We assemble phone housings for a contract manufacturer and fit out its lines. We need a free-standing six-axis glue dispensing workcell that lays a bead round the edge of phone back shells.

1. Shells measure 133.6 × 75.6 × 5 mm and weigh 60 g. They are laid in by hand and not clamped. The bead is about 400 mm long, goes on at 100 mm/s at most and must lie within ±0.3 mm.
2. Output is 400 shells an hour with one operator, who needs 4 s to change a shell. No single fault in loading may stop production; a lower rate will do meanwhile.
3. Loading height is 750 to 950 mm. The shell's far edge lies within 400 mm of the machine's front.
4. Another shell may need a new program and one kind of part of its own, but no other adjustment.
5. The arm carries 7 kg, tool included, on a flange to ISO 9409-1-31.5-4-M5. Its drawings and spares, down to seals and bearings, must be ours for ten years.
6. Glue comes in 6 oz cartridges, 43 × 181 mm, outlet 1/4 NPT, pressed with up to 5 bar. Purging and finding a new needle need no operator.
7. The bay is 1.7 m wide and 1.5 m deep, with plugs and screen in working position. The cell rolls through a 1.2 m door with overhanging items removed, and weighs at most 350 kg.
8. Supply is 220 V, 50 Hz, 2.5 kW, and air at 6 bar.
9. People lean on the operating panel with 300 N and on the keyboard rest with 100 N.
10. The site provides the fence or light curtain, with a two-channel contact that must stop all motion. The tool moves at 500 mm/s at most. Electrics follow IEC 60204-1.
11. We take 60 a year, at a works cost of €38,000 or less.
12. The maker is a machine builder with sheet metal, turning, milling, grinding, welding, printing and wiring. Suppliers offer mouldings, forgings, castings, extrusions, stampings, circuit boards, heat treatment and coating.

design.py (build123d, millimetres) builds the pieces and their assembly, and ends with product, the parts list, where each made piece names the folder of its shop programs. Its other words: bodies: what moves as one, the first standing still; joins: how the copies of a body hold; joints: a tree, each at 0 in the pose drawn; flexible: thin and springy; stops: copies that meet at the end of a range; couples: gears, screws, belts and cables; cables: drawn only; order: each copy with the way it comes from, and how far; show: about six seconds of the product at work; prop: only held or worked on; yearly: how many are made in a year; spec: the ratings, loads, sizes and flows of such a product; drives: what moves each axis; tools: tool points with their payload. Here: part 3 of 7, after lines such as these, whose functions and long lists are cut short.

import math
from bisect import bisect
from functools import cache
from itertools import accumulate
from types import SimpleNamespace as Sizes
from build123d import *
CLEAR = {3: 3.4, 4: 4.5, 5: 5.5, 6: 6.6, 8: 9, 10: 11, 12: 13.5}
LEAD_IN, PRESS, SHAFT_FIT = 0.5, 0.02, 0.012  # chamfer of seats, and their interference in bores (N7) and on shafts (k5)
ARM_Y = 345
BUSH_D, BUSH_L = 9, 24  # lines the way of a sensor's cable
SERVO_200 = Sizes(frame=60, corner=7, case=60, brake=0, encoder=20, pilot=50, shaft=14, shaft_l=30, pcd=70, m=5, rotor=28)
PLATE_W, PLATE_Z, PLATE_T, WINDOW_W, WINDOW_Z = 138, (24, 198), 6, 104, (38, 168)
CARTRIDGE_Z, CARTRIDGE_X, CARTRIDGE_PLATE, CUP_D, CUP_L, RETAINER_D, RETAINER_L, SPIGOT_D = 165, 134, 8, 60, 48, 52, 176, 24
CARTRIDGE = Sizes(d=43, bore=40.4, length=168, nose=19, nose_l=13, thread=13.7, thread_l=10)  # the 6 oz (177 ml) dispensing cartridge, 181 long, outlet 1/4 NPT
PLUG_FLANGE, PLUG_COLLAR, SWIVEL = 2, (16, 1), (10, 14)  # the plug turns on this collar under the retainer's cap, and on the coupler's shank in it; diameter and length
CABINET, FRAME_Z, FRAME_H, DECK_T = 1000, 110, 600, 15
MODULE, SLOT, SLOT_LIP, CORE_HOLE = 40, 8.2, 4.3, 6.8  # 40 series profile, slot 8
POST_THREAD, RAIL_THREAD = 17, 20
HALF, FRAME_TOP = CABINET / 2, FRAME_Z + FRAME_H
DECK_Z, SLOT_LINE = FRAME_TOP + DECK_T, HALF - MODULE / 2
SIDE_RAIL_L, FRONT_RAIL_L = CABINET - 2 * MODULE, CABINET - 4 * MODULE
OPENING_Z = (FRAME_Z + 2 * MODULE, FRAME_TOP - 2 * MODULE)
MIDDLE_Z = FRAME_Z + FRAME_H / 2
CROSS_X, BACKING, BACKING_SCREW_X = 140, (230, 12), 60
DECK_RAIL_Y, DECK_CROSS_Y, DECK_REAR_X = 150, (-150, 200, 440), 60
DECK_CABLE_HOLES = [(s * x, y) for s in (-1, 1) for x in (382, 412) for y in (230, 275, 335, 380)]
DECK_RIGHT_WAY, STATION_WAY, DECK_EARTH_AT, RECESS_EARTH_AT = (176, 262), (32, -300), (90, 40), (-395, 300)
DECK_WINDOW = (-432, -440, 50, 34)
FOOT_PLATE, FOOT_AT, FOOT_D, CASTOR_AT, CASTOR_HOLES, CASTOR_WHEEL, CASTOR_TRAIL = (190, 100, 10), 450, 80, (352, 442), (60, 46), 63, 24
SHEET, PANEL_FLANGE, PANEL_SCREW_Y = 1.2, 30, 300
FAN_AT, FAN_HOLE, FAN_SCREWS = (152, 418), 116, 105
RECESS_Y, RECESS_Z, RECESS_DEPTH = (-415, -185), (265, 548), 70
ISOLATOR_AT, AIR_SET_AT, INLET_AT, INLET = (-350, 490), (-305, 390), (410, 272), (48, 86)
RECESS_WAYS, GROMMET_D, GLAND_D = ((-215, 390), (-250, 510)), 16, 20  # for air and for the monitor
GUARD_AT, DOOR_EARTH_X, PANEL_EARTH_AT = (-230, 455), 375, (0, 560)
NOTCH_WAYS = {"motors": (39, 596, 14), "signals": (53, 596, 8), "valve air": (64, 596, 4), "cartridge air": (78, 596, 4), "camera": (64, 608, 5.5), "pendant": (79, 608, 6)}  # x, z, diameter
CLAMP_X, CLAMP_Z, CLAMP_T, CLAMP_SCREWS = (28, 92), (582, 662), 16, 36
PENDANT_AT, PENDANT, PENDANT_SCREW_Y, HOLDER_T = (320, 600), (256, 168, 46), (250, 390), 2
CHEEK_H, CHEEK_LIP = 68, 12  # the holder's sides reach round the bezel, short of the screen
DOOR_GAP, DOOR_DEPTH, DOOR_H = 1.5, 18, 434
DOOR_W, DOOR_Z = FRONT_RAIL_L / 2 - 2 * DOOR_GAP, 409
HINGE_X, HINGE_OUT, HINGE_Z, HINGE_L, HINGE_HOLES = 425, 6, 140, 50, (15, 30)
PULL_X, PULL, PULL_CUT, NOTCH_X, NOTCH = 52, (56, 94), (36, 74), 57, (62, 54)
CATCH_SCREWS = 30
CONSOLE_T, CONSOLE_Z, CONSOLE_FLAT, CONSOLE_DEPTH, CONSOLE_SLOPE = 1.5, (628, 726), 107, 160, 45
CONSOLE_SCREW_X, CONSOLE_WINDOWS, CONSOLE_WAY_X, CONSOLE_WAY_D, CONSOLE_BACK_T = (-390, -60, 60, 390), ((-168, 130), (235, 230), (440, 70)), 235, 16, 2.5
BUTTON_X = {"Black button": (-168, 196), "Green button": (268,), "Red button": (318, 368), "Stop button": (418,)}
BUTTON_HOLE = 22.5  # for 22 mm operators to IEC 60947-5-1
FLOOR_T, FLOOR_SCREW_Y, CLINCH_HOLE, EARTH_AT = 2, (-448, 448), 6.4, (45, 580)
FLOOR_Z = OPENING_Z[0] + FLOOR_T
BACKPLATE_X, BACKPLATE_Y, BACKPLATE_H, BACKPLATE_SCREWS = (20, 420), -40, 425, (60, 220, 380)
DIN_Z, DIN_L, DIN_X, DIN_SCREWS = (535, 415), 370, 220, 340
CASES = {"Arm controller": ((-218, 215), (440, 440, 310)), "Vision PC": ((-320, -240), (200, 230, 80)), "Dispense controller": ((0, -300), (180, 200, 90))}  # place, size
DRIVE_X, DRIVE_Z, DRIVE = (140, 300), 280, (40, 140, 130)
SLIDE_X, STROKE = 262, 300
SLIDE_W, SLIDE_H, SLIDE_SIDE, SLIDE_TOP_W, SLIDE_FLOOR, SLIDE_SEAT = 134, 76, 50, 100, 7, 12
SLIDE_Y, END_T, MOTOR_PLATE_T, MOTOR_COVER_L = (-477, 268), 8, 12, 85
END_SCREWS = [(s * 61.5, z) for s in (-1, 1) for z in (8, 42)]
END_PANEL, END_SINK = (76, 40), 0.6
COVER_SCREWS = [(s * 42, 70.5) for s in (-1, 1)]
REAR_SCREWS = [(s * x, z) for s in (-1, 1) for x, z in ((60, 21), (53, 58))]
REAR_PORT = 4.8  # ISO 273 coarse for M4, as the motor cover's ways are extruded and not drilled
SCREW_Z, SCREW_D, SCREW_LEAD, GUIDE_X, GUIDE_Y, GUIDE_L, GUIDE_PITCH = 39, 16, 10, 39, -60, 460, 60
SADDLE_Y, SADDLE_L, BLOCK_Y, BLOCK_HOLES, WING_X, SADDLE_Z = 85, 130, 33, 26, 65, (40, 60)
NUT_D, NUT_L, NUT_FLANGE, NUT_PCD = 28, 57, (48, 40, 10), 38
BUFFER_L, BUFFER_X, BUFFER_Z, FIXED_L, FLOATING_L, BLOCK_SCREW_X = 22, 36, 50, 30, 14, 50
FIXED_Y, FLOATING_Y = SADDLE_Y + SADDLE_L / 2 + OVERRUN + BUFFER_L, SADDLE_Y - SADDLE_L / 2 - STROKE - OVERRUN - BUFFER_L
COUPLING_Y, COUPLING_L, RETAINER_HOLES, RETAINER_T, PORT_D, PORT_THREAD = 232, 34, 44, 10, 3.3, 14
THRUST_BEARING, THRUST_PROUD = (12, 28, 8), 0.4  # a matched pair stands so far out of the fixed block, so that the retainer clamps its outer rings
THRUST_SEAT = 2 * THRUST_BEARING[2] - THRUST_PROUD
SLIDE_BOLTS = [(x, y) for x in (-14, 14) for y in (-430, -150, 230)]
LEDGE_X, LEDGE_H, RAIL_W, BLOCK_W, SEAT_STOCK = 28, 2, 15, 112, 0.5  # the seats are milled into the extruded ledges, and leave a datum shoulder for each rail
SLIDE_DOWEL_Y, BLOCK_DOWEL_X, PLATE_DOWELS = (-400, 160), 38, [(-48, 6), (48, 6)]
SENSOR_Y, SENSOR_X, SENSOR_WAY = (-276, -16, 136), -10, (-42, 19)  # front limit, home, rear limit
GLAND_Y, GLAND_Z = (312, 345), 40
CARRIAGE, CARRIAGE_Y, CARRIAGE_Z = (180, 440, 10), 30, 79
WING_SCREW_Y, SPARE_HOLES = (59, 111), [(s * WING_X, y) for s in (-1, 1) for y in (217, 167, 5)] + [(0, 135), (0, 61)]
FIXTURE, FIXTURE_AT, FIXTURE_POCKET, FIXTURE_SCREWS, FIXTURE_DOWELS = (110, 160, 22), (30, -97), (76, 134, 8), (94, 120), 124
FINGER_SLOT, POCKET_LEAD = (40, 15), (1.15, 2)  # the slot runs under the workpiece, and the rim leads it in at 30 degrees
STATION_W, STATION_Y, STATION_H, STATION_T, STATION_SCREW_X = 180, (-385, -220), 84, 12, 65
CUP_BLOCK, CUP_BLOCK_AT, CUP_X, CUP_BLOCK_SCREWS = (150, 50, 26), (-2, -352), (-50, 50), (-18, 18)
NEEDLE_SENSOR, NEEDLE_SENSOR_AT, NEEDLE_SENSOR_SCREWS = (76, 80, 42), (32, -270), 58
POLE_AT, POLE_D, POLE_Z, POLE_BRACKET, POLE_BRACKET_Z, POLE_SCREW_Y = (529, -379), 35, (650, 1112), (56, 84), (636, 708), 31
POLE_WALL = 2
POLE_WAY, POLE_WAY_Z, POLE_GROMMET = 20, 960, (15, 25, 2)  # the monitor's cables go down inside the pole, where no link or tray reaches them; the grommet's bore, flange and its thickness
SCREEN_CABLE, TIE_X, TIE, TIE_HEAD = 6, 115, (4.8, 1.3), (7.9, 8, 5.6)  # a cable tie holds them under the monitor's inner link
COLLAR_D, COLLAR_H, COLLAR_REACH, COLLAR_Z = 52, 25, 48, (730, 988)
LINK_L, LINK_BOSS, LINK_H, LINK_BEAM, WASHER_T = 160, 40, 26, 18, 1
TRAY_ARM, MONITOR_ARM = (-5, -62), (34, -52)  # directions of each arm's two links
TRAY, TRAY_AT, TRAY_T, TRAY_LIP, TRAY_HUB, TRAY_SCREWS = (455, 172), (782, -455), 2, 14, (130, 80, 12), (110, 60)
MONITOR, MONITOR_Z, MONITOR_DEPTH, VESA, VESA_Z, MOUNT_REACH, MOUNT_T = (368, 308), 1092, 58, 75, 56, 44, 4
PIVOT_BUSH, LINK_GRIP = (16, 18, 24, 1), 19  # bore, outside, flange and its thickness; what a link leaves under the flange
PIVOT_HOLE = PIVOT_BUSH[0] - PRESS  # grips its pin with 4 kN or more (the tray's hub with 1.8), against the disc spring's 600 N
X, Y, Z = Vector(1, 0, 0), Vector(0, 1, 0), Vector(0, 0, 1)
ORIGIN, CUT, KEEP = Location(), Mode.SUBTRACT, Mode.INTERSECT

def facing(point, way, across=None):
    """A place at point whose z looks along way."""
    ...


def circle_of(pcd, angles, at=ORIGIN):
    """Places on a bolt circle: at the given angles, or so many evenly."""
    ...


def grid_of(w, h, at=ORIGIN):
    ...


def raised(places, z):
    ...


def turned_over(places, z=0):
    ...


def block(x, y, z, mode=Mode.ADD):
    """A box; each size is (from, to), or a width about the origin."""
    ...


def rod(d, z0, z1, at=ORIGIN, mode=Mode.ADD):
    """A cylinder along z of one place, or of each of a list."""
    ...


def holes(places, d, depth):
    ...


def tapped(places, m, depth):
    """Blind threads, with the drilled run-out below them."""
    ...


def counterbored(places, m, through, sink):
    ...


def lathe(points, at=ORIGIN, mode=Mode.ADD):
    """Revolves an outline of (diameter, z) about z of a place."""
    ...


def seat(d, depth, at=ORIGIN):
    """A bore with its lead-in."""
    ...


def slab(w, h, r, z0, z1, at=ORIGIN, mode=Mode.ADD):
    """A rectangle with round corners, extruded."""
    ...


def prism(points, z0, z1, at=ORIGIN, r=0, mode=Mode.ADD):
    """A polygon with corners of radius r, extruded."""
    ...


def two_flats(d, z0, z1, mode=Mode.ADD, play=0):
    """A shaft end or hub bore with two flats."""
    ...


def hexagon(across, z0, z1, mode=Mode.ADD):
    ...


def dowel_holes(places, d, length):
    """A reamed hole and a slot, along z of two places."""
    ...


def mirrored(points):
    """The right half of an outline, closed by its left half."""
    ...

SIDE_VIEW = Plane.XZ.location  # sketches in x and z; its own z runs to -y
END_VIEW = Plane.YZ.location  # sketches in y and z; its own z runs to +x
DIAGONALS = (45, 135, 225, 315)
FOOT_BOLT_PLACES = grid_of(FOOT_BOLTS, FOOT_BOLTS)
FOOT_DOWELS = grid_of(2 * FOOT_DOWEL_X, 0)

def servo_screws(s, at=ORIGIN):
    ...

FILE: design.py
def make_air_coupler():
    """Its shank passes the cap and is fast in the plug; its shoulder stays 0.3 off the cap."""
    shank, length = SWIVEL
    with BuildPart() as coupler:
        lathe([(4, -length), (shank, -length), (shank, 0.3), (14, 0.3), (14, 8), (10, 8), (10, 14), (13, 14), (13, 34), (8, 36), (8, 56), (4, 56)], Pos(0, 0, RETAINER_L))
    return coupler.part


def make_cartridge():
    # The wiper that follows the glue down is left out
    c = CARTRIDGE
    with BuildPart() as cartridge:
        lathe([(c.thread, -c.nose_l), (c.nose, -c.nose_l), (c.nose, 0), (c.d, 0), (c.d, c.length), (c.bore, c.length), (c.bore, 2), (8, 2), (8, -2), (c.thread, -2)])
    return cartridge.part


def make_hose_fitting(thread, stem, across, length, hose):
    """Screwed in with thread sealant; it grips the hose in its mouth."""
    with BuildPart() as fitting:
        rod(thread, -stem, 0)
        hexagon(across, 0, 0.4 * length)
        rod(across - 1, 0, length)
        rod(0.65 * hose, -stem, length, mode=CUT)
        holes([Pos(0, 0, length)], hose, 0.6 * length)
    return fitting.part


def make_y_fitting():
    with BuildPart() as fitting:
        rod(8, -6, 0)
        slab(10, 18, 4.5, 0, 16)
        rod(4, -6, 6, mode=CUT)
        block(3, 10, (4, 7), CUT)
        holes(grid_of(0, 8, Pos(0, 0, 16)), 4, 10)
    return fitting.part


# ================================================================ cabinet
@cache
def frame_section():
    """40 x 80 profile, slot 8."""
    slot = mirrored([(SLOT / 2, 1), (SLOT / 2, -SLOT_LIP), (10, -SLOT_LIP), (10, -7.8), (5.4, -12.3)])
    half = MODULE / 2
    mouths = [Pos(x, s * half) * Rot(0, 0, 90 - 90 * s) for x in (-half, half) for s in (-1, 1)] + [Pos(s * MODULE, 0) * Rot(0, 0, -90 * s) for s in (-1, 1)]
    with BuildSketch() as section:
        RectangleRounded(2 * MODULE, MODULE, 1.5)
        with Locations(*mouths):
            Polygon(*slot[::-1], align=None, mode=CUT)
        Polygon(*mirrored([(8, -18), (8, -11.4), (13.4, -6), (13.4, 6), (8, 11.4), (8, 18)]), align=None, mode=CUT)
        with GridLocations(70, 30, 2, 2):
            RectangleRounded(6, 6, 0.8, mode=CUT)
        with GridLocations(MODULE, 0, 2, 1):
            Circle(CORE_HOLE / 2, mode=CUT)
    return section.sketch


def core_ends(length):
    return grid_of(MODULE, 0, Pos(0, 0, length)) + turned_over(grid_of(MODULE, 0))


def frame_bar(length, thread):
    extrude(frame_section(), length)
    holes(core_ends(length), 8, thread)


POST_KEYS = [p for z in (MODULE / 2, 1.5 * MODULE, FRAME_H - 1.5 * MODULE, FRAME_H - MODULE / 2) for p in (facing((0, 0, z), X), facing((MODULE / 2, 0, z), Y))]


def make_post():
    """The small cross holes let a key reach the rails' end screws."""
    with BuildPart() as post:
        frame_bar(FRAME_H, POST_THREAD)
        rod(6, -MODULE, MODULE, POST_KEYS, CUT)
    return post.part


def make_side_rail():
    with BuildPart() as rail:
        frame_bar(SIDE_RAIL_L, RAIL_THREAD)
    return rail.part


def across_rail(x, height):
    return facing((height, 0, FRONT_RAIL_L / 2 + x), Y)


RAIL_KEYS = [across_rail(s * CROSS_X, h * MODULE / 2) for s in (-1, 1) for h in (-1, 1)]
CONSOLE_HOLES, CONSOLE_WAY = [across_rail(x, 0) for x in CONSOLE_SCREW_X], across_rail(CONSOLE_WAY_X, 0)


def make_front_rail(console=False):
    with BuildPart() as rail:
        frame_bar(FRONT_RAIL_L, RAIL_THREAD)
        rod(6, -MODULE, MODULE, RAIL_KEYS, CUT)
        if console:
            rod(CLEAR[6], -MODULE, MODULE, CONSOLE_HOLES, CUT)
            rod(CONSOLE_WAY_D, -MODULE, MODULE, CONSOLE_WAY, CUT)
    return rail.part


CORNERS = [(sx, sy) for sy in (-1, 1) for sx in (-1, 1)]
POST_CORES = [(sx * x, sy * SLOT_LINE) for sx, sy in CORNERS for x in (SLOT_LINE, SLOT_LINE - MODULE)]
DECK_NUTS = [(sx * SLOT_LINE, sy * DECK_RAIL_Y) for sx, sy in CORNERS] + [(s * CROSS_X, y) for s in (-1, 1) for y in DECK_CROSS_Y]
DECK_REAR_NUTS = [(s * DECK_REAR_X, SLOT_LINE) for s in (-1, 1)]  # under the arm's connector box
DECK_EARTH, LEFT_WAYS = facing((*DECK_EARTH_AT, -DECK_T), -Z), DECK_CABLE_HOLES[5:7]
ARM_AT = Pos(0, ARM_Y, 0)
BACKING_SCREWS = grid_of(2 * BACKING_SCREW_X, 0, ARM_AT)

STATION_SCREWS = [Pos(s * STATION_SCREW_X, y, 0) for s in (-1, 1) for y in (STATION_Y[0] + STATION_T / 2, STATION_Y[1] - STATION_T / 2)]
flat = lambda points, z=0: [Pos(x, y, z) for x, y in points]
SLIDE_DOWELS = [Pos(0, y, 0) * Rot(0, 0, 90) for y in SLIDE_DOWEL_Y[::-1]]  # the round hole lies at the motor's end
DECK_DOWELS = [Pos(s * SLIDE_X, 0, 0) * p for s in (-1, 1) for p in SLIDE_DOWELS]


def make_deck():
    with BuildPart() as deck:
        slab(CABINET, CABINET, 4, -DECK_T, 0)
        counterbored(flat(POST_CORES), 8, DECK_T, 8.5)
        counterbored(flat(DECK_NUTS + DECK_REAR_NUTS) + BACKING_SCREWS, 6, DECK_T, 6.5)
        holes([ARM_AT * p for p in FOOT_BOLT_PLACES], CLEAR[12], DECK_T)
        holes([ARM_AT * p for p in FOOT_DOWELS], 8, DECK_T)
        holes([Pos(s * SLIDE_X + x, y, 0) for s in (-1, 1) for x, y in SLIDE_BOLTS] + STATION_SCREWS, 6, DECK_T)
        holes(flat(DECK_CABLE_HOLES), 13, DECK_T)
        holes(flat([DECK_RIGHT_WAY]), 20, DECK_T)
        holes(flat([STATION_WAY]), BUSH_D, DECK_T)
        holes(DECK_DOWELS, 6, DECK_T)
        tapped([DECK_EARTH], 4, 9)
        slab(*DECK_WINDOW[2:], 5, -DECK_T, 0, Pos(*DECK_WINDOW[:2]), CUT)
    return deck.part


def make_backing_plate():
    size, t = BACKING
    with BuildPart() as plate:
        slab(size - 4, size - 4, 8, 0, t)
        rod(12, 0, t, FOOT_BOLT_PLACES, CUT)
        rod(6, 0, t, grid_of(2 * BACKING_SCREW_X, 0), CUT)
        rod(80, 0, t, mode=CUT)
    return plate.part


FOOT_PLATE_NUT = (SLOT_LINE, HALF - FOOT_PLATE[1] + 12)


def make_foot_plate():
    w, d, t = FOOT_PLATE
    with BuildPart() as plate:
        slab(w, d, 3, -t / 2, t / 2, Pos(HALF - w / 2, HALF - d / 2))
        rod(CLEAR[8], -t, t, flat(POST_CORES[-2:]), CUT)
        rod(CLEAR[6], -t, t, Pos(*FOOT_PLATE_NUT), CUT)
        rod(16, -t, t, Pos(FOOT_AT, FOOT_AT), CUT)
        rod(6, -t, t, grid_of(*CASTOR_HOLES, Pos(*CASTOR_AT)), CUT)
    return plate.part


def make_levelling_foot():
    with BuildPart() as foot:
        lathe([(0, 0), (FOOT_D - 4, 0), (FOOT_D, 3), (FOOT_D, 20), (FOOT_D - 14, 28), (28, 31), (16, 31), (16, 130), (0, 130)])
        hexagon(24, 31, 40)
    return foot.part


CASTOR_AXLE = facing((0, CASTOR_TRAIL, -56), X)


def make_castor_fork():
    # The fork swivels under its plate on a ball race; the two are drawn as one
    with BuildPart() as fork:
        slab(76, 62, 6, -3, 0)
        rod(CLEAR[6], -3, 0, grid_of(*CASTOR_HOLES), CUT)
        rod(54, -20, -3)
        for side in (-1, 1):
            prism([(-22, -18), (CASTOR_TRAIL - 6, -66), (CASTOR_TRAIL + 10, -62), (24, -18)], side * 17, side * 20, END_VIEW)
        block(40, (-22, 24), (-22, -18))
        rod(10, -23, 23, CASTOR_AXLE)
        block(22, (-48, -20), (-25, -20))  # brake pedal
    return fork.part


def make_castor_wheel():
    with BuildPart() as wheel:
        rod(CASTOR_WHEEL, -15, 15, CASTOR_AXLE)
        fillet(wheel.edges().filter_by(GeomType.CIRCLE), 6)
        rod(14, -16.8, 16.8, CASTOR_AXLE)
        rod(10.1, -17, 17, CASTOR_AXLE, CUT)
    return wheel.part


def bent(points, t, z0, z1, at=ORIGIN):
    """Sheet along a middle line, with an inside radius of one thickness."""
    with BuildSketch(Plane(at).offset(z0)) as section:
        with BuildLine():
            FilletPolyline(*points, radius=1.5 * t)
        trace(line_width=t)
    extrude(section.sketch, z1 - z0, dir=Plane(at).z_dir)


def pan(w, h, depth, t):
    """A sheet on z = 0 with four flanges folded up; the corners stay open."""
    for span, length, at in ((w, h, SIDE_VIEW), (h, w, END_VIEW)):
        a, run = span / 2 - t / 2, length / 2 - 2 * t - 0.3
        bent([(-a, depth), (-a, t / 2), (a, t / 2), (a, depth)], t, -run, run, at)


PANEL_H = OPENING_Z[1] - OPENING_Z[0]
PANEL_SCREWS = [facing((x, s * PANEL_H / 2, MODULE / 2), -s * Y) for s in (-1, 1) for x in (-PANEL_SCREW_Y, PANEL_SCREW_Y)]
on_panel = lambda y, z: Pos(-y, z - MIDDLE_Z, 0)  # on the right panel, whose x runs to the front
FAN_PLACE = on_panel(*FAN_AT)
FAN_STUDS = grid_of(FAN_SCREWS, FAN_SCREWS, FAN_PLACE)
RECESS, RECESS_PLACE = (RECESS_Y[1] - RECESS_Y[0], RECESS_Z[1] - RECESS_Z[0]), on_panel(sum(RECESS_Y) / 2, sum(RECESS_Z) / 2)
RECESS_BACK = RECESS_PLACE * Pos(0, 0, RECESS_DEPTH + SHEET) * Rot(0, 180, 0)
in_recess = lambda y, z: Pos(y - sum(RECESS_Y) / 2, z - sum(RECESS_Z) / 2, SHEET)
RECESS_EARTH = turned_over([in_recess(*RECESS_EARTH_AT)], -SHEET)[0]
AIR_SCREWS = grid_of(36, 0, in_recess(*AIR_SET_AT) * Pos(0, 48, 0))
AIR_OUTLET, PANEL_EARTH, DOOR_EARTH = facing((62, 0, 24), X), on_panel(*PANEL_EARTH_AT), Pos(DOOR_EARTH_X, 0, 0)


def make_side_panel(right=False):
    with BuildPart() as panel:
        pan(SIDE_RAIL_L - 2, PANEL_H, PANEL_FLANGE, SHEET)
        rod(7, -1, 2, PANEL_SCREWS, CUT)
        rod(FAN_HOLE, 0, SHEET, FAN_PLACE, CUT)
        rod(4, 0, SHEET, FAN_STUDS, CUT)
        if right:
            slab(*RECESS, 16, 0, SHEET, RECESS_PLACE, CUT)
            slab(INLET[0] - 6, INLET[1] - 6, 1, 0, SHEET, on_panel(*INLET_AT), CUT)
        else:
            rod(4, 0, SHEET, PANEL_EARTH, CUT)
    return panel.part


def make_recess():
    with BuildPart() as recess:
        pan(RECESS[0] + 6, RECESS[1] + 6, RECESS_DEPTH, SHEET)
        holes([in_recess(*ISOLATOR_AT)], BUTTON_HOLE, SHEET)
        holes(AIR_SCREWS, CLEAR[5], SHEET)
        for at, d in ((RECESS_WAYS[0], GROMMET_D), (RECESS_WAYS[1], GLAND_D + 0.5), (GUARD_AT, 12.5)):
            holes([in_recess(*at)], d, SHEET)
        holes([RECESS_EARTH], 4, SHEET)
    return recess.part


DOOR_HINGE_SCREWS = [Pos(HINGE_X - HINGE_HOLES[0], s * HINGE_Z + k * HINGE_HOLES[1] / 2, 0) for s in (-1, 1) for k in (-1, 1)]


def make_door(notch=False):
    """About the cabinet's middle, with its hinges toward +x; turned over, it is the other door."""
    with BuildPart() as tray:
        pan(DOOR_W, DOOR_H, DOOR_DEPTH, SHEET)
    with BuildPart() as door:
        with Locations((FRONT_RAIL_L / 4, 0, 0)):
            add(tray.part)
        rod(CLEAR[6], 0, SHEET, DOOR_HINGE_SCREWS, CUT)
        rod(4, 0, SHEET, DOOR_EARTH, CUT)
        slab(*PULL_CUT, 1, 0, SHEET, Pos(PULL_X, 0), CUT)
        if notch:
            slab(NOTCH[0], 2 * NOTCH[1], 4, -1, DOOR_DEPTH + 1, Pos(NOTCH_X, DOOR_H / 2), CUT)
    return door.part


def make_edge_trim():
    """Clips on the notch's edge, where the arm's cables lie"""
    w, h = NOTCH
    with BuildPart() as trim:
        slab(w + 6, 2 * h + 6, 7, -1, SHEET + 1)
        slab(w + 8, 2 * h + 8, 7, 0, SHEET, mode=CUT)
        slab(w, 2 * h, 4, 0, SHEET)
        slab(w - 2, 2 * h - 2, 3, -1, SHEET + 1, mode=CUT)
        block(2 * w, (-4, 2 * h), 10, CUT)
    return trim.part


def hinge_leaf(side, knuckles):
    """About the hinge's axis, along y; the leaves lie on z = HINGE_OUT."""
    block((side * (HINGE_OUT + 0.3), side * 25), HINGE_L, (0, HINGE_OUT))
    for y in knuckles:
        rod(2 * HINGE_OUT - 0.2, *y, facing((0, 0, 0), Y))
        block((0, side * 10), y, (0, HINGE_OUT - 0.1))
    for place in grid_of(0, HINGE_HOLES[1], Pos(side * HINGE_HOLES[0], 0, 0)):
        lathe([(0, 0), (13.44, 0), (6.2, 3.62), (6.2, HINGE_OUT), (0, HINGE_OUT)], place, CUT)


def make_frame_leaf():
    with BuildPart() as leaf:
        hinge_leaf(1, ((-HINGE_L / 2, -12), (12, HINGE_L / 2)))
        rod(5, -12, 12, facing((0, 0, 0), Y))
    return leaf.part


def make_door_leaf():
    with BuildPart() as leaf:
        hinge_leaf(-1, ((-11.9, 11.9),))
        rod(5.1, -12, 12, facing((0, 0, 0), Y), CUT)
    return leaf.part


def snap_in(face, cut, depth):
    """The flange and the barbed body of a fitting that snaps into a panel."""
    slab(*face, 3, -3, 0)
    slab(cut[0] - 0.3, cut[1] - 0.3, 1.5, 0, depth)
    for side in (-1, 1):
        prism([(side * (cut[1] / 2 - 1), SHEET + 0.05), (side * (cut[1] / 2 + 0.5), SHEET + 0.05), (side * (cut[1] / 2 - 1), 9)], -6, 6, END_VIEW)


def make_door_pull():
    with BuildPart() as pull:
        snap_in(PULL, PULL_CUT, 15)
        slab(PULL_CUT[0] - 6, PULL_CUT[1] - 8, 2, -3, 13, mode=CUT)
    return pull.part


def make_mains_inlet():
    with BuildPart() as inlet:
        snap_in(INLET, (INLET[0] - 6, INLET[1] - 6), 28)
        slab(32, 26, 3, -3, 14, Pos(0, -18), CUT)
        slab(26, 20, 1, -6, -3, Pos(0, 20))
    return inlet.part


def make_door_catch():
    """On the top rail's inner face; its two magnets reach under the rail to the doors."""
    with BuildPart() as catch:
        block(48, (-46, 9), (0, 4))
        for side in (-1, 1):
            block((side * 6, side * 22), (-46, -32), (SHEET - MODULE, 0))
        rod(CLEAR[6], 0, 4, grid_of(CATCH_SCREWS, 0), CUT)
    return catch.part


CLAMP_NUTS = grid_of(CLAMP_SCREWS, 0, facing((sum(CLAMP_X) / 2, HALF - MODULE, FRAME_TOP - 1.5 * MODULE), -Y))


def make_cable_clamp():
    # Grips the cables that leave by the door's notch. Its frame is split and has rubber inserts; they are drawn as one
    with BuildPart() as clamp:
        block(CLAMP_X, (HALF - MODULE - CLAMP_T, HALF - MODULE), CLAMP_Z)
        counterbored(raised(CLAMP_NUTS, CLAMP_T), 6, CLAMP_T, CLAMP_T - 4)
        for x, z, d in NOTCH_WAYS.values():
            holes([facing((x, HALF - MODULE, z), Y)], d, CLAMP_T)
    return clamp.part


def make_cable_gland():
    with BuildPart() as gland:
        rod(GLAND_D, -8, 0)
        hexagon(24, 0, 5)
        lathe([(0, 5), (20, 5), (20, 8), (24, 8), (24, 18), (18, 22), (0, 22)])
        rod(6, -8, 22, grid_of(0, 7), CUT)
    return gland.part


def make_fan():
    with BuildPart() as fan:
        slab(120, 120, 6, 0, 25)
        for place in grid_of(120, 120):
            rod(40, 4, 25, place, CUT)
        rod(112, 2, 25, mode=CUT)
        with BuildSketch() as grille:
            with PolarLocations(34, 18):
                SlotOverall(40, 2.5)
        extrude(grille.sketch, 2, mode=CUT)
        rod(24, 2, 23)
        with Locations(*[Rot(0, 0, a) * Pos(32, 0, 13) * Rot(25, 0, 0) for a in range(0, 360, 72)]):
            Box(42, 20, 1.5)
        rod(CLEAR[4], 0, 4, grid_of(FAN_SCREWS, FAN_SCREWS), CUT)
    return fan.part


def make_air_set():
    """Filter, regulator with gauge, and dump valve on their bracket."""
    with BuildPart() as air:
        block(54, (0, 58), (0, 2))
        block(96, (-18, 18), (2, 44))
        for x in (-24, 24):
            lathe([(0, 0), (34, 0), (34, -62), (22, -74), (8, -76), (8, -86), (0, -86)], facing((x, -18, 24), Y))
        rod(30, 0, 22, facing((-24, 18, 26), Y))
        rod(38, 44, 58, Pos(-24, 0))
        rod(14, -66, 62, facing((0, 0, 24), X))
        holes([AIR_OUTLET], 6, 128)
        holes([AIR_OUTLET], 8, 8)
        rod(CLEAR[5], 0, 2, grid_of(36, 0, Pos(0, 48)), CUT)
    return air.part


def make_switch_body(bezel, height, square=False):
    """A 22 mm operator; its contact block passes the panel's hole."""
    with BuildPart() as body:
        slab(bezel, bezel, 5, 0, height) if square else rod(bezel, 0, height)
        rod(22, -14, 0)
        rod(20, -40, -14)
    return body.part


def make_button_cap(d, z0, z1):
    with BuildPart() as cap:
        rod(d, z0, z1)
        fillet(cap.edges().sort_by(Axis.Z)[-1], d / 10)
    return cap.part


def make_isolator_knob():
    with BuildPart() as knob:
        rod(46, 10, 22)
        slab(12, 54, 4, 22, 38)
    return knob.part


PENDANT_HOLDER_SCREWS = [facing((HALF, y, FRAME_TOP - 1.5 * MODULE), X) for y in PENDANT_SCREW_Y]
PENDANT_LOW, PENDANT_X = PENDANT_AT[1] - PENDANT[1] / 2, HALF + 5.5


def make_pendant_holder():
    """A pocket: the pendant stands on its floor, between two cheeks."""
    t, y, back, half = HOLDER_T, PENDANT_AT[0], HALF + HOLDER_T / 2, PENDANT[0] / 2 + 1 + HOLDER_T / 2
    low, front, run = PENDANT_LOW - t / 2, PENDANT_X + PENDANT[2] + 1 + t / 2, half - 2 * t
    with BuildPart() as holder:
        bent([(back, FRAME_TOP - 48), (back, low), (front, low)], t, -y - run, run - y, SIDE_VIEW)
        bent([(front, y - half + CHEEK_LIP), (front, y - half), (back, y - half), (back, y + half), (front, y + half), (front, y + half - CHEEK_LIP)], t, PENDANT_LOW + 2 * t, PENDANT_LOW + CHEEK_H)
        rod(CLEAR[6], 0, t, PENDANT_HOLDER_SCREWS, CUT)
    return holder.part


PENDANT_PLACE = facing((PENDANT_X, *PENDANT_AT), X)


def make_pendant_body():
    with BuildPart() as body:
        slab(*PENDANT[:2], 12, 0, PENDANT[2])
        fillet(body.faces().sort_by(Axis.Z)[-1].edges(), 3)
        slab(216, 140, 2, 44, 46, Pos(-6, 6), CUT)
    return body.part


def make_pendant_screen():
    with BuildPart() as screen:
        slab(213.6, 137.6, 1, 44, 45.5, Pos(-6, 6))
    return screen.part


def make_pendant_grip():
    with BuildPart() as grip:
        prism([(-128, 84), (128, 84), (128, -10), (186, 10), (186, 120), (150, 150), (-128, 150)], 0, 50, r=10)
        fillet(grip.faces().sort_by(Axis.Z)[-1].edges(), 8)
        slab(*PENDANT[:2], 12, 0, 50, mode=CUT)
    return grip.part


def make_pendant_stop():
    with BuildPart() as stop:
        rod(30, 50, 66, Pos(-102, 120))
    return stop.part


# ---------------------------------------------------------------- console
CONSOLE_BACK, CONSOLE_FRONT = -HALF, -HALF - CONSOLE_DEPTH
CONSOLE_DROP = (CONSOLE_DEPTH - CONSOLE_FLAT) * math.tan(math.radians(CONSOLE_SLOPE))
CONSOLE_SCREWS = [facing((x, CONSOLE_BACK, FRAME_TOP - MODULE), -Y) for x in CONSOLE_SCREW_X]
on_console = lambda x: Pos(x, CONSOLE_FRONT + (CONSOLE_DEPTH - CONSOLE_FLAT) / 2, CONSOLE_Z[1] - CONSOLE_DROP / 2) * Rot(CONSOLE_SLOPE, 0, 0)


def console_line(inside):
    mitre = inside * math.tan(math.radians(CONSOLE_SLOPE / 2))
    return [(CONSOLE_BACK, CONSOLE_Z[1] - inside), (CONSOLE_BACK - CONSOLE_FLAT + mitre, CONSOLE_Z[1] - inside), (CONSOLE_FRONT + inside, CONSOLE_Z[1] - CONSOLE_DROP - mitre), (CONSOLE_FRONT + inside, CONSOLE_Z[0])]


def make_console_hood():
    with BuildPart() as hood:
        bent(console_line(CONSOLE_T / 2), CONSOLE_T, -HALF, HALF, END_VIEW)
        holes([on_console(x) for row in BUTTON_X.values() for x in row], BUTTON_HOLE, CONSOLE_T)
    return hood.part


def make_console_back():
    t, skin = CONSOLE_BACK_T, CONSOLE_T
    with BuildPart() as back:
        bent([(CONSOLE_BACK - t / 2, CONSOLE_Z[1] - skin), (CONSOLE_BACK - t / 2, CONSOLE_Z[0] + t / 2), (CONSOLE_FRONT + skin, CONSOLE_Z[0] + t / 2)], t, skin - HALF, HALF - skin, END_VIEW)
        rod(8.7, 0, t, CONSOLE_SCREWS, CUT)
        for x, w in CONSOLE_WINDOWS:
            slab(w, 62, 8, 0, t, facing((x, CONSOLE_BACK, FRAME_TOP - 34), -Y), CUT)
    return back.part


def make_console_end():
    with BuildPart() as end:
        prism(console_line(CONSOLE_T) + [(CONSOLE_BACK, CONSOLE_Z[0])], -CONSOLE_T / 2, CONSOLE_T / 2, END_VIEW, CONSOLE_T)
    return end.part


# ---------------------------------------------------------------- electrics
FLOOR_NUTS = [(s * CROSS_X, y) for s in (-1, 1) for y in FLOOR_SCREW_Y]
BACKPLATE_FOOT = [(x, BACKPLATE_Y + 20) for x in BACKPLATE_SCREWS]
case_screws = lambda size, at=ORIGIN: grid_of(size[0] + 16, 0, at)
on_backplate = lambda x, z: facing((x, BACKPLATE_Y, z), -Y)
DIN_PLACES, DRIVE_PLACES = [on_backplate(DIN_X, z) for z in DIN_Z], [on_backplate(x, DRIVE_Z) for x in DRIVE_X]
BACKPLATE_THREADS = [p for at in DIN_PLACES for p in grid_of(DIN_SCREWS, 0, at)] + [p for at in DRIVE_PLACES for p in grid_of(0, DRIVE[1] + 14, at)]
FLOOR_THREADS = flat(BACKPLATE_FOOT) + [p for at, size in CASES.values() for p in case_screws(size, Pos(*at))]
EARTH_STUD = on_backplate(*EARTH_AT)
BAR_SCREWS = [on_backplate(x, FLOOR_Z + BACKPLATE_H - 10) for x in BACKPLATE_SCREWS]
BAR_NUTS = turned_over(flat([(s * CROSS_X, BACKPLATE_Y + 22) for s in (-1, 1)], OPENING_Z[1]))


def make_floor():
    with BuildPart() as floor:
        slab(CABINET - 2 * PANEL_FLANGE - 2, SIDE_RAIL_L - 4, 4, -FLOOR_T, 0)
        for sx, sy in CORNERS:  # the feet's stems are reached through here
            slab(60, 60, 4, -FLOOR_T, 0, Pos(sx * (FOOT_AT + 10), sy * (FOOT_AT + 10)), CUT)
        holes(flat(FLOOR_NUTS), 7, FLOOR_T)
        holes(FLOOR_THREADS, CLINCH_HOLE, FLOOR_T)
    return floor.part


def make_backplate():
    t = FLOOR_T
    with BuildPart() as plate:
        bent([(BACKPLATE_Y + 32, FLOOR_Z + t / 2), (BACKPLATE_Y + t / 2, FLOOR_Z + t / 2), (BACKPLATE_Y + t / 2, FLOOR_Z + BACKPLATE_H)], t, *BACKPLATE_X, END_VIEW)
        holes(flat(BACKPLATE_FOOT, FLOOR_Z + t), 6, t)
        holes(BACKPLATE_THREADS, CLINCH_HOLE, t)
        holes([EARTH_STUD], 4, t)
        holes(BAR_SCREWS, 6, t)
    return plate.part


def make_backplate_bar():
    """Holds the backplate's top to the upper cross rails."""
    t, top = FLOOR_T, OPENING_Z[1]
    with BuildPart() as bar:
        bent([(BACKPLATE_Y + 34, top - t / 2), (BACKPLATE_Y + 1.5 * t, top - t / 2), (BACKPLATE_Y + 1.5 * t, top - 34)], t, -CROSS_X - MODULE / 2, BACKPLATE_X[1], END_VIEW)
        holes(raised(BAR_SCREWS, -t), CLINCH_HOLE, t)
        rod(7, 0, t, BAR_NUTS, CUT)
    return bar.part


def make_case(size):
    """A controller's case with its mounting ears, vents and sockets."""
    w, d, h = size
    with BuildPart() as case:
        block(w, d, (0, h))
        block(w + 30, 40, (0, 2))
        rod(CLEAR[5], 0, 2, case_screws(size), CUT)
        front = facing((0, -d / 2, h / 2), -Y)
        with Locations(*[front * Pos(-w / 4, k * h / 8, 0) for k in range(-2, 3)]):
            Box(w / 3, h / 20, 4, mode=CUT)
        rod(18, 0, 8, grid_of(40, 0, front * Pos(w / 4, 0, 0)))
    return case.part


def make_din_rail():
    with BuildPart() as rail:
        prism(mirrored([(13.5, 0), (13.5, 6.5), (17.5, 6.5), (17.5, 7.5), (12.5, 7.5), (12.5, 1)]), -DIN_L / 2, DIN_L / 2, END_VIEW)  # EN 60715, 35 x 7.5
        rod(CLEAR[5], 0, 1, grid_of(DIN_SCREWS, 0), CUT)
    return rail.part


def make_din_unit(w, h, depth):
    with BuildPart() as unit:
        block(w, h, (3, 0.7 * depth))
        block(w, 0.55 * h, (3, depth))
        block(w, 35, (0, 7.5), CUT)
        holes([Pos(x, s * 0.39 * h, 0.7 * depth) for s in (-1, 1) for x in range(6 - w // 2, w // 2 - 4, 11)], 4, 4)
    return unit.part


def make_servo_drive():
    w, h, depth = DRIVE
    with BuildPart() as drive:
        block(w, h, (0, depth))
        block(w, h + 26, (0, 2))
        rod(CLEAR[5], 0, 2, grid_of(0, h + 14), CUT)
        for y in (-40, 0, 40):
            block(14, (y - 14, y + 14), (depth, depth + 10))
    return drive.part


# ================================================================ shuttles
along_slide = lambda x, y, z, way=1: facing((x, y, z), Y * way)
GUIDE_SCREWS = [GUIDE_PITCH * (k - 3.5) for k in range(8)]
BLOCK_PLACES = [Pos(s * GUIDE_X, SADDLE_Y + k * BLOCK_Y, SADDLE_Z[0]) for s in (-1, 1) for k in (-1, 1)]
BLOCK_SCREWS = [p for at in BLOCK_PLACES for p in grid_of(BLOCK_HOLES, BLOCK_HOLES, at)]
NUT_AT = along_slide(0, SADDLE_Y - SADDLE_L / 2, SCREW_Z, -1)
WING_SCREWS = [Pos(s * WING_X, y, CARRIAGE_Z) for s in (-1, 1) for y in WING_SCREW_Y]
FIXED_SCREWS, FLOATING_SCREWS = (grid_of(2 * BLOCK_SCREW_X, 0, Pos(0, y, SADDLE_Z[1])) for y in (FIXED_Y + FIXED_L / 2, FLOATING_Y - FLOATING_L / 2))
FIXED_REAR, FLOATING_FRONT = along_slide(0, FIXED_Y + FIXED_L, SCREW_Z), along_slide(0, FLOATING_Y - FLOATING_L, SCREW_Z, -1)
BLOCK_SPANS = ((FIXED_Y, FIXED_Y + FIXED_L), (FLOATING_Y - FLOATING_L, FLOATING_Y))
FIXED_DOWELS, FLOATING_DOWELS = (grid_of(2 * BLOCK_DOWEL_X, 0, Pos(0, sum(y) / 2, SLIDE_SEAT)) for y in BLOCK_SPANS)
WING_DOWELS = grid_of(2 * WING_X, 0, Pos(0, SADDLE_Y, CARRIAGE_Z))
FIXED_BUFFERS, FLOATING_BUFFERS = ([along_slide(s * BUFFER_X, y, BUFFER_Z, way) for s in (-1, 1)] for y, way in ((FIXED_Y, -1), (FLOATING_Y, 1)))
SLIDE_MOTOR = along_slide(0, SLIDE_Y[1] + MOTOR_PLATE_T, SCREW_Z, -1)
SLIDE_REAR = SLIDE_Y[1] + MOTOR_PLATE_T + MOTOR_COVER_L
GLANDS = [facing((-SLIDE_W / 2, y, GLAND_Z), -X) for y in GLAND_Y]
SENSORS = [Pos(SENSOR_X, y, SLIDE_FLOOR) * Rot(0, 0, a) for y, a in zip(SENSOR_Y, (180, 0, 0))]
SENSOR_HOLE = along_slide(SENSOR_WAY[0], SLIDE_Y[1] + MOTOR_PLATE_T, SENSOR_WAY[1])
SLIDE_OUTLINE = mirrored([(SLIDE_W / 2, 0), (SLIDE_W / 2, SLIDE_SIDE), (SLIDE_TOP_W / 2, SLIDE_H)])
end_places = lambda points, y, way: [along_slide(x, y, z, way) for x, z in points]


def slide_section(outline, ports, port=PORT_D, room=None):
    with BuildSketch(Plane.XZ) as section:
        Polygon(*outline, align=None)
        if room:
            Polygon(*room, align=None, mode=CUT)
        fillet(section.vertices(), 0.5)
        with Locations(*ports):
            Circle(port / 2, mode=CUT)
    return section.sketch


def slide_base_section(stock=0):
    w, ledge = SLIDE_W / 2, SLIDE_SEAT + LEDGE_H
    grooves = [p for z in (17, 31) for p in ((w, z), (w - 2, z), (w - 2, z + 3), (w, z + 3))]
    return slide_section(mirrored([(w, -stock), *grooves, (w, SLIDE_SIDE), (w - 9.5, SLIDE_SIDE), (w - 9.5, 38), (w - 6, 35), (w - 6, ledge), (LEDGE_X, ledge), (LEDGE_X, SLIDE_FLOOR)]), END_SCREWS)


def slide_cover_section():
    return slide_section(mirrored([(55.5, 66.5), (SLIDE_TOP_W / 2, SLIDE_H)]), COVER_SCREWS, room=mirrored([(39, 65), (35, SLIDE_H - 3)]))


def motor_cover_section():
    room = mirrored([(63, 3), (63, 14), (55, 17), (55, 25), (63, 28), (63, 49), (50, 53), (47, 60), (50, 68), (47, SLIDE_H - 3)])
    return slide_section(SLIDE_OUTLINE, REAR_SCREWS, REAR_PORT, room)


SEAT_X = (GUIDE_X - RAIL_W / 2, BLOCK_W / 2 + 0.5)


def make_slide_base():
    section = slide_base_section()
    with BuildPart() as base:
        extrude(section.moved(Pos(0, SLIDE_Y[0], 0)), SLIDE_Y[1] - SLIDE_Y[0], dir=Y)
        for side in (-1, 1):
            block((side * SEAT_X[0], side * SEAT_X[1]), SLIDE_Y, (SLIDE_SEAT, SLIDE_SEAT + LEDGE_H + 1), CUT)
        for y0, y1 in BLOCK_SPANS:
            block(2 * SEAT_X[1], (y0 - 2, y1 + 2), (SLIDE_SEAT, SLIDE_SEAT + LEDGE_H + 1), CUT)
        holes(FIXED_DOWELS + FLOATING_DOWELS, 4, SLIDE_SEAT)
        holes(end_places(PLATE_DOWELS, SLIDE_Y[1], 1), 4, 7)
        dowel_holes(SLIDE_DOWELS, 6, SLIDE_FLOOR)
        holes(end_places(END_SCREWS, SLIDE_Y[0], -1) + end_places(END_SCREWS, SLIDE_Y[1], 1), 4, PORT_THREAD)
        holes([Pos(s * GUIDE_X, GUIDE_Y + y, SLIDE_SEAT) for s in (-1, 1) for y in GUIDE_SCREWS], 4, SLIDE_SEAT)
        holes(raised(FIXED_SCREWS + FLOATING_SCREWS, SLIDE_SEAT - SADDLE_Z[1]), 5, SLIDE_SEAT)
        holes(flat(SLIDE_BOLTS, SLIDE_FLOOR), CLEAR[6], SLIDE_FLOOR)
        holes(SENSORS, 3, SLIDE_FLOOR)
    return base.part


def make_slide_cover():
    section = slide_cover_section()
    with BuildPart() as cover:
        extrude(section.moved(Pos(0, SLIDE_Y[0], 0)), SLIDE_Y[1] - SLIDE_Y[0], dir=Y)
        holes(end_places(COVER_SCREWS, SLIDE_Y[0], -1) + end_places(COVER_SCREWS, SLIDE_Y[1], 1), 4, PORT_THREAD)
    return cover.part


def make_motor_cover():
    section = motor_cover_section()
    with BuildPart() as cover:
        extrude(section.moved(Pos(0, SLIDE_REAR, 0)), MOTOR_COVER_L, dir=-Y)
        holes(GLANDS, 12, 5)
    return cover.part


def make_end_plate(rear=False):
    """Its outer face lies on y = 0 and looks to -y."""
    with BuildPart() as plate:
        prism(SLIDE_OUTLINE, -END_T, 0, SIDE_VIEW, 1)
        counterbored(end_places(REAR_SCREWS if rear else END_SCREWS + COVER_SCREWS, 0, -1), 4, END_T, 4.5)
        if rear:
            holes([along_slide(0, 0, 24, -1)], 34, END_T)
        else:
            slab(*END_PANEL, 4, -END_SINK, 0, along_slide(0, 0, SLIDE_H / 2, -1), CUT)
    return plate.part


def make_slide_motor_plate():
    rear = SLIDE_Y[1] + MOTOR_PLATE_T
    with BuildPart() as plate:
        prism(SLIDE_OUTLINE, -rear, -SLIDE_Y[1], SIDE_VIEW, 1)
        seat(SERVO_200.pilot, MOTOR_PLATE_T, SLIDE_MOTOR * Rot(180, 0, 0))
        counterbored(raised(servo_screws(SERVO_200, SLIDE_MOTOR), MOTOR_PLATE_T), 5, MOTOR_PLATE_T, 5.5)
        holes(end_places(REAR_SCREWS, rear, 1), 4, MOTOR_PLATE_T)
        counterbored(end_places(END_SCREWS + COVER_SCREWS, rear, 1), 4, MOTOR_PLATE_T, 4.5)
        holes([SENSOR_HOLE], BUSH_D, MOTOR_PLATE_T)
        dowel_holes(end_places(PLATE_DOWELS, SLIDE_Y[1], 1), 4, MOTOR_PLATE_T)
    return plate.part


def bearing_block(y, screws, dowels, buffers, length):
    block(BLOCK_W, (y - length / 2, y + length / 2), (SLIDE_SEAT, SADDLE_Z[1]))
    counterbored(screws, 5, SADDLE_Z[1] - SLIDE_SEAT, 18)
    tapped(buffers, 5, 8)
    dowel_holes(dowels, 4, 7)


def make_fixed_block():
    with BuildPart() as holder:
        bearing_block(FIXED_Y + FIXED_L / 2, FIXED_SCREWS, FIXED_DOWELS, FIXED_BUFFERS, FIXED_L)
        seat(THRUST_BEARING[1] - PRESS, THRUST_SEAT, FIXED_REAR)
        holes([FIXED_REAR], 23, FIXED_L)
        tapped(grid_of(RETAINER_HOLES, 0, FIXED_REAR), 4, 11)
    return holder.part


def make_floating_block():
    with BuildPart() as holder:
        bearing_block(FLOATING_Y - FLOATING_L / 2, FLOATING_SCREWS, FLOATING_DOWELS, FLOATING_BUFFERS, FLOATING_L)
        seat(26.02, 9, FLOATING_FRONT)  # the bearing floats as the screw warms
        holes([FLOATING_FRONT], 22, FLOATING_L)
    return holder.part


def make_bearing_retainer():
    """It bears on the outer rings alone; its two screws are tightened evenly to 1.5 N m, with thread locker."""
    with BuildPart() as retainer:
        slab(RETAINER_HOLES + 14, 36, 6, 0, RETAINER_T)
        rod(23, 0, RETAINER_T, mode=CUT)
        rod(CLEAR[4], 0, RETAINER_T, grid_of(RETAINER_HOLES, 0), CUT)
    return retainer.part


def make_saddle():
    """Its wings pass the slots beside the cover and carry the carriage plate."""
    low, top = SADDLE_Z
    with BuildPart() as saddle:
        outline = mirrored([(21, 18), (21, low), (56.5, low), (56.5, SLIDE_SIDE + 2), (WING_X + 7, SLIDE_SIDE + 2), (WING_X + 7, CARRIAGE_Z), (WING_X - 7, CARRIAGE_Z), (WING_X - 7, top)])
        prism(outline, -SADDLE_Y - SADDLE_L / 2, SADDLE_L / 2 - SADDLE_Y, SIDE_VIEW)
        seat(NUT_D, NUT_L - NUT_FLANGE[2] + 3, NUT_AT)
        holes([NUT_AT], 20, SADDLE_L)
        tapped(circle_of(NUT_PCD, DIAGONALS, NUT_AT), 5, 12)
        counterbored(raised(BLOCK_SCREWS, top - low), 4, top - low, 9)
        tapped(WING_SCREWS, 6, 14)
        dowel_holes(turned_over(WING_DOWELS), 6, 8)
    return saddle.part


def fixture_place(side):
    return Pos(side * FIXTURE_AT[0], FIXTURE_AT[1], CARRIAGE_Z + CARRIAGE[2])


def fixture_dowels(at=ORIGIN):
    return circle_of(FIXTURE_DOWELS, (90, 270), at)


def make_carriage_plate():
    w, length, t = CARRIAGE
    with BuildPart() as plate:
        slab(w, length, 3, CARRIAGE_Z, CARRIAGE_Z + t, Pos(0, CARRIAGE_Y))
        counterbored(raised(WING_SCREWS, t), 6, t, 6.5)
        holes(raised(WING_DOWELS, t), 6, t)
        holes(flat(SPARE_HOLES, CARRIAGE_Z + t), 8, t)
        for side in (-1, 1):
            holes(grid_of(*FIXTURE_SCREWS, fixture_place(side)), 5, t)
            holes(fixture_dowels(fixture_place(side)), 6, t)
    return plate.part

def make_fixture(lead_in=True):
    (w, length, h), (a, b, depth), (wider, lead) = FIXTURE, FIXTURE_POCKET, POCKET_LEAD
    with BuildPart() as fixture:
        slab(w, length, 4, 0, h)
        slab(a, b, 7, h - depth, h, mode=CUT)
        if lead_in:
            for z, more in ((h - lead, 0), (h, wider)):
                with BuildSketch(Plane.XY.offset(z)):
                    RectangleRounded(a + 2 * more, b + 2 * more, 7 + more)
            loft(ruled=True, mode=CUT)
        block(w, FINGER_SLOT[0], (h - FINGER_SLOT[1], h), CUT)
        counterbored(grid_of(*FIXTURE_SCREWS, Pos(0, 0, h)), 5, h, 10)
        dowel_holes(fixture_dowels(), 6.05, 10)
    return fixture.part


def make_workpiece():
    with BuildPart() as work:
        slab(FIXTURE_POCKET[0] - 0.4, FIXTURE_POCKET[1] - 0.4, 8, 0, 5)
    return work.part


def make_guide_rail():
    with BuildPart() as rail:
        prism(mirrored([(7.5, 0), (7.5, 5), (5.5, 7), (5.5, 9), (7.5, 11), (7.5, 15)]), -GUIDE_L / 2, GUIDE_L / 2, SIDE_VIEW)
        holes([Pos(0, y, 15) for y in GUIDE_SCREWS], CLEAR[4], 15)
        holes([Pos(0, y, 15) for y in GUIDE_SCREWS], 7.5, 5.3)
    return rail.part


def make_guide_block():
    seat_z = SLIDE_SEAT - SADDLE_Z[0]
    with BuildPart() as runner:
        block(34, 40, (seat_z + 4.5, 0))
        block(33, 61, (seat_z + 4.5, -1))
        prism([(x, z + seat_z) for x, z in mirrored([(7.55, 0), (7.55, 5.05), (5.6, 7.05), (5.6, 8.95), (7.55, 10.95), (7.55, 15.05)])], -31, 31, SIDE_VIEW, mode=CUT)
        holes(grid_of(BLOCK_HOLES, BLOCK_HOLES), 4, 6)
    return runner.part


SCREW_AT = along_slide(0, 0, SCREW_Z)
COUPLING_SCREWS = [facing((0, -15, z), -Y) for z in (5.5, COUPLING_L - 5.5)]
SCREW_SHOULDER = FIXED_Y + FIXED_L - THRUST_SEAT
THRUST_FACE = FIXED_REAR * Pos(0, 0, THRUST_PROUD)


def make_ball_screw():
    front = FLOATING_Y - FLOATING_L + 8
    with BuildPart() as screw:
        lathe([(0, front), (13.5, front), (13.5, front + 7), (SCREW_D, front + 7), (SCREW_D, SCREW_SHOULDER), (12, SCREW_SHOULDER), (12, SCREW_SHOULDER + 28), (10, SCREW_SHOULDER + 28), (10, COUPLING_Y), (0, COUPLING_Y)])
        rod(10 + SHAFT_FIT / 2, front - 10, front)
        rod(12 + SHAFT_FIT / 2, SCREW_SHOULDER, SCREW_SHOULDER + 15.5)
        two_flats(10, COUPLING_Y, COUPLING_Y + 15)
    return screw.part


def make_ball_nut():
    d, across, t = NUT_FLANGE
    with BuildPart() as nut:
        rod(d, 0, t)
        block(d, across, (0, t), KEEP)
        rod(NUT_D - 0.02, t - NUT_L, 0)
        rod(SCREW_D + 0.1, t - NUT_L, t, mode=CUT)
        rod(CLEAR[5], 0, t, circle_of(NUT_PCD, DIAGONALS), CUT)
    return nut.part


def make_coupling():
    with BuildPart() as coupling:
        rod(30, 0, COUPLING_L)
        for z in (11, 21):
            lathe([(24, z), (31, z), (31, z + 2), (24, z + 2)], mode=CUT)
        rod(10.02, 0, 16, mode=CUT)
        rod(SERVO_200.shaft + 0.02, 17, COUPLING_L, mode=CUT)
        holes(COUPLING_SCREWS, 4, 12)
    return coupling.part


def make_buffer():
    with BuildPart() as buffer:
        lathe([(0, -7), (5, -7), (5, 0), (14, 0), (12, BUFFER_L - 0.05), (0, BUFFER_L - 0.05)])
    return buffer.part


def make_limit_sensor():
    with BuildPart() as sensor:
        block(10, (-6, 22), (0, 9))
        counterbored([Pos(0, 0, 9)], 3, 9, 4)
    return sensor.part


def make_socket(thread, d, length, stem=PLATE_T):
    """A screw-in socket with its plug."""
    with BuildPart() as socket:
        lathe([(0, -stem), (thread, -stem), (thread, 0), (d, 0), (d, 0.25 * length), (d - 3, 0.25 * length), (d - 3, 0.4 * length), (d, 0.4 * length), (d, 0.7 * length), (0.6 * d, 0.8 * length), (0.6 * d, length), (0, length)])
        rod(0.45 * thread, -stem, length, mode=CUT)
    return socket.part


# ================================================================ service station
STATION_TOP = Pos(0, sum(STATION_Y) / 2, STATION_H)
CUP_BLOCK_PLACE, NEEDLE_SENSOR_PLACE = Pos(*CUP_BLOCK_AT, STATION_H), Pos(*NEEDLE_SENSOR_AT, STATION_H)
CUP_BLOCK_HOLES, NEEDLE_SENSOR_HOLES = [Pos(x, 0, 0) for x in CUP_BLOCK_SCREWS], grid_of(NEEDLE_SENSOR_SCREWS, 0)


def make_station_wall():
    with BuildPart() as wall:
        block(STATION_W, STATION_T, (0, STATION_H - STATION_T))
        rod(CLEAR[6], 0, STATION_H, grid_of(2 * STATION_SCREW_X, 0), CUT)
    return wall.part


def make_station_top():
    with BuildPart() as top:
        slab(STATION_W, STATION_Y[1] - STATION_Y[0], 1, -STATION_T, 0, STATION_TOP)
        holes(raised(STATION_SCREWS, STATION_H), CLEAR[6], STATION_T)
        holes(raised(STATION_SCREWS, STATION_H), 10.4, 6.5)
        holes([CUP_BLOCK_PLACE * p for p in CUP_BLOCK_HOLES] + [NEEDLE_SENSOR_PLACE * p for p in NEEDLE_SENSOR_HOLES], 5, STATION_T)
        holes(flat([STATION_WAY], STATION_H), BUSH_D, STATION_T)
    return top.part


def make_cup_block():
    """Two wells: the valve purges into one and parks its needle in the other."""
    w, d, h = CUP_BLOCK
    with BuildPart() as cups:
        slab(w, d, 12, 0, h)
        holes([Pos(x, 0, h) for x in CUP_X], 32, h - 4)
        counterbored(raised(CUP_BLOCK_HOLES, h), 5, h, 6)
    return cups.part


def make_needle_sensor():
    w, d, h = NEEDLE_SENSOR
    with BuildPart() as sensor:
        slab(w, d, 2, 0, h)
        slab(38, 42, 6, 6, h, mode=CUT)
        counterbored(raised(NEEDLE_SENSOR_HOLES, h), 5, h, 12)
    return sensor.part


# ================================================================ monitor stand
POLE_SCREWS = [facing((HALF, POLE_AT[1] + s * POLE_SCREW_Y, FRAME_TOP - k * MODULE), X, Z) for s in (-1, 1) for k in (0.5, 1.5)]
POLE_LOCKS = [facing((POLE_AT[0] + POLE_D / 2 + 8, POLE_AT[1], z), X) for z in (POLE_Z[0] + 14, POLE_BRACKET_Z[1] - 12)]
COLLAR_LOCKS = [Rot(0, 0, a) * facing((POLE_D / 2 + 8, 0, COLLAR_H / 2), X) for a in (135, 225)]
POLE_ENTRY = facing((0, POLE_D / 2, POLE_WAY_Z), Y)  # in the shelter of the upper collar's arm


def make_pole():
    with BuildPart() as pole:
        rod(POLE_D, *POLE_Z)
        rod(POLE_D - 2 * POLE_WALL, *POLE_Z, mode=CUT)
        holes([POLE_ENTRY], POLE_WAY, POLE_D / 2)
    return pole.part


def make_pole_grommet():
    """Drawn as it bends to the tube."""
    (bore, flange, t), pole = POLE_GROMMET, make_pole()
    with BuildPart() as grommet:
        rod(flange, -POLE_D / 2, t + 1, POLE_ENTRY)
        rod(POLE_D + 2 * t, *POLE_Z, mode=KEEP)
        rod(POLE_D - 2 * POLE_WALL - 2 * t, *POLE_Z, mode=CUT)
        rod(bore, -POLE_D / 2, t + 1, POLE_ENTRY, CUT)
        add(pole, mode=CUT)
    return grommet.part


def make_pole_plug():
    with BuildPart() as plug:
        lathe([(0, 3), (POLE_D - 3, 3), (POLE_D, 0), (POLE_D - 8, 0), (POLE_D - 8, -14), (POLE_D - 12, -14), (POLE_D - 12, 0), (0, 0)])
        for z in (-5, -9, -13):  # the ribs are 1 mm wider than the tube's bore and fold back in it
            lathe([(POLE_D - 9, z), (POLE_D - 2 * POLE_WALL + 0.08, z), (POLE_D - 2 * POLE_WALL + 0.08, z + 0.8), (POLE_D - 9, z + 0.8)])
    return plug.part


def make_pole_bracket():
    w, d = POLE_BRACKET
    with BuildPart() as bracket:
        block((HALF, HALF + w), (POLE_AT[1] - d / 2, POLE_AT[1] + d / 2), POLE_BRACKET_Z)
        fillet(bracket.edges().filter_by(Axis.Z).group_by(Axis.X)[-1], 4)
        seat(POLE_D + 0.2, POLE_BRACKET_Z[1] - POLE_Z[0], Pos(*POLE_AT, POLE_BRACKET_Z[1]))
        rod(POLE_WAY, *POLE_BRACKET_Z, Pos(*POLE_AT), CUT)
        counterbored(raised(POLE_SCREWS, w), 6, w, w - 9)
        holes(raised(POLE_LOCKS, 2), 8, 12)
    return bracket.part


def bossed_bar(length, d0, d1, width, h):
    with BuildSketch() as outline:
        Circle(d0 / 2)
        with Locations((length, 0)):
            Circle(d1 / 2)
        with Locations((length / 2, 0)):
            Rectangle(length, width)
        fillet([v for v in outline.vertices() if abs(abs(v.Y) - width / 2) < 0.01], 6.5)
    extrude(outline.sketch, h)


def make_collar():
    with BuildPart() as collar:
        bossed_bar(COLLAR_REACH, COLLAR_D, LINK_BOSS, 30, COLLAR_H)
        seat(POLE_D + 0.2, COLLAR_H, Pos(0, 0, COLLAR_H))
        rod(PIVOT_HOLE, 0, COLLAR_H, Pos(COLLAR_REACH, 0), CUT)
        holes(raised(COLLAR_LOCKS, 1), 8, 11)
    return collar.part


def pivot_seat(at=ORIGIN):
    """For a link's flanged bush, its disc spring and the head of its screw."""
    rod(PIVOT_BUSH[1], 0, LINK_GRIP, at, CUT)
    rod(PIVOT_BUSH[2] + 1, LINK_GRIP, LINK_H, at, CUT)


def make_swing_link(tray=False):
    """The link under the tray has a second bush, put in from below, in place of a pin."""
    with BuildPart() as link:
        bossed_bar(LINK_L, LINK_BOSS, LINK_BOSS, LINK_BEAM, LINK_H)
        pivot_seat()
        if tray:
            pivot_seat(turned_over([Pos(LINK_L, 0)], LINK_H))
        else:
            rod(PIVOT_HOLE, 0, LINK_H, Pos(LINK_L, 0), CUT)
    return link.part


def make_cable_tie():
    """Drawn closed round a link and the two cables under it, with its tail cut off."""
    (w, t), (across, length, high), half = TIE, TIE_HEAD, LINK_BEAM / 2
    with BuildPart() as tie:
        with BuildSketch(Plane.YZ):
            bundle = Polygon(*mirrored([(0.75 * SCREEN_CABLE, -SCREEN_CABLE), (half, 0), (half, LINK_H)]), align=None)
            offset(amount=t)
            add(bundle, mode=CUT)
        extrude(amount=w / 2, both=True)
        block(across, (half, half + high), (0, length))
    return tie.part


def link_places(z, angles):
    """The collar, the two links and the end of a swing arm."""
    places = [Pos(*POLE_AT, z) * Rot(0, 0, 90)]
    at = Vector(POLE_AT[0], POLE_AT[1] + COLLAR_REACH, z + COLLAR_H + WASHER_T)
    for a in angles:
        places.append(Pos(at) * Rot(0, 0, a))
        at += Vector(LINK_L * math.cos(math.radians(a)), LINK_L * math.sin(math.radians(a)), LINK_H + WASHER_T)
    return places + [Pos(at)]


TRAY_PLACES, MONITOR_PLACES = link_places(COLLAR_Z[0], TRAY_ARM), link_places(COLLAR_Z[1], MONITOR_ARM)
TRAY_PLACE = Pos(*TRAY_AT, TRAY_PLACES[-1].position.Z + TRAY_HUB[2])
VESA_AT = facing((0, -MOUNT_REACH, VESA_Z), Y)
MONITOR_FACE = facing((0, -MOUNT_REACH - MONITOR_DEPTH, MONITOR_Z - MONITOR_PLACES[-1].position.Z), -Y)


def make_tray_hub():
    w, d, t = TRAY_HUB
    with BuildPart() as hub:
        slab(w, d, 10, 0, t)
        rod(PIVOT_HOLE, 0, t, mode=CUT)
        rod(4, 0, t, grid_of(*TRAY_SCREWS), CUT)
    return hub.part
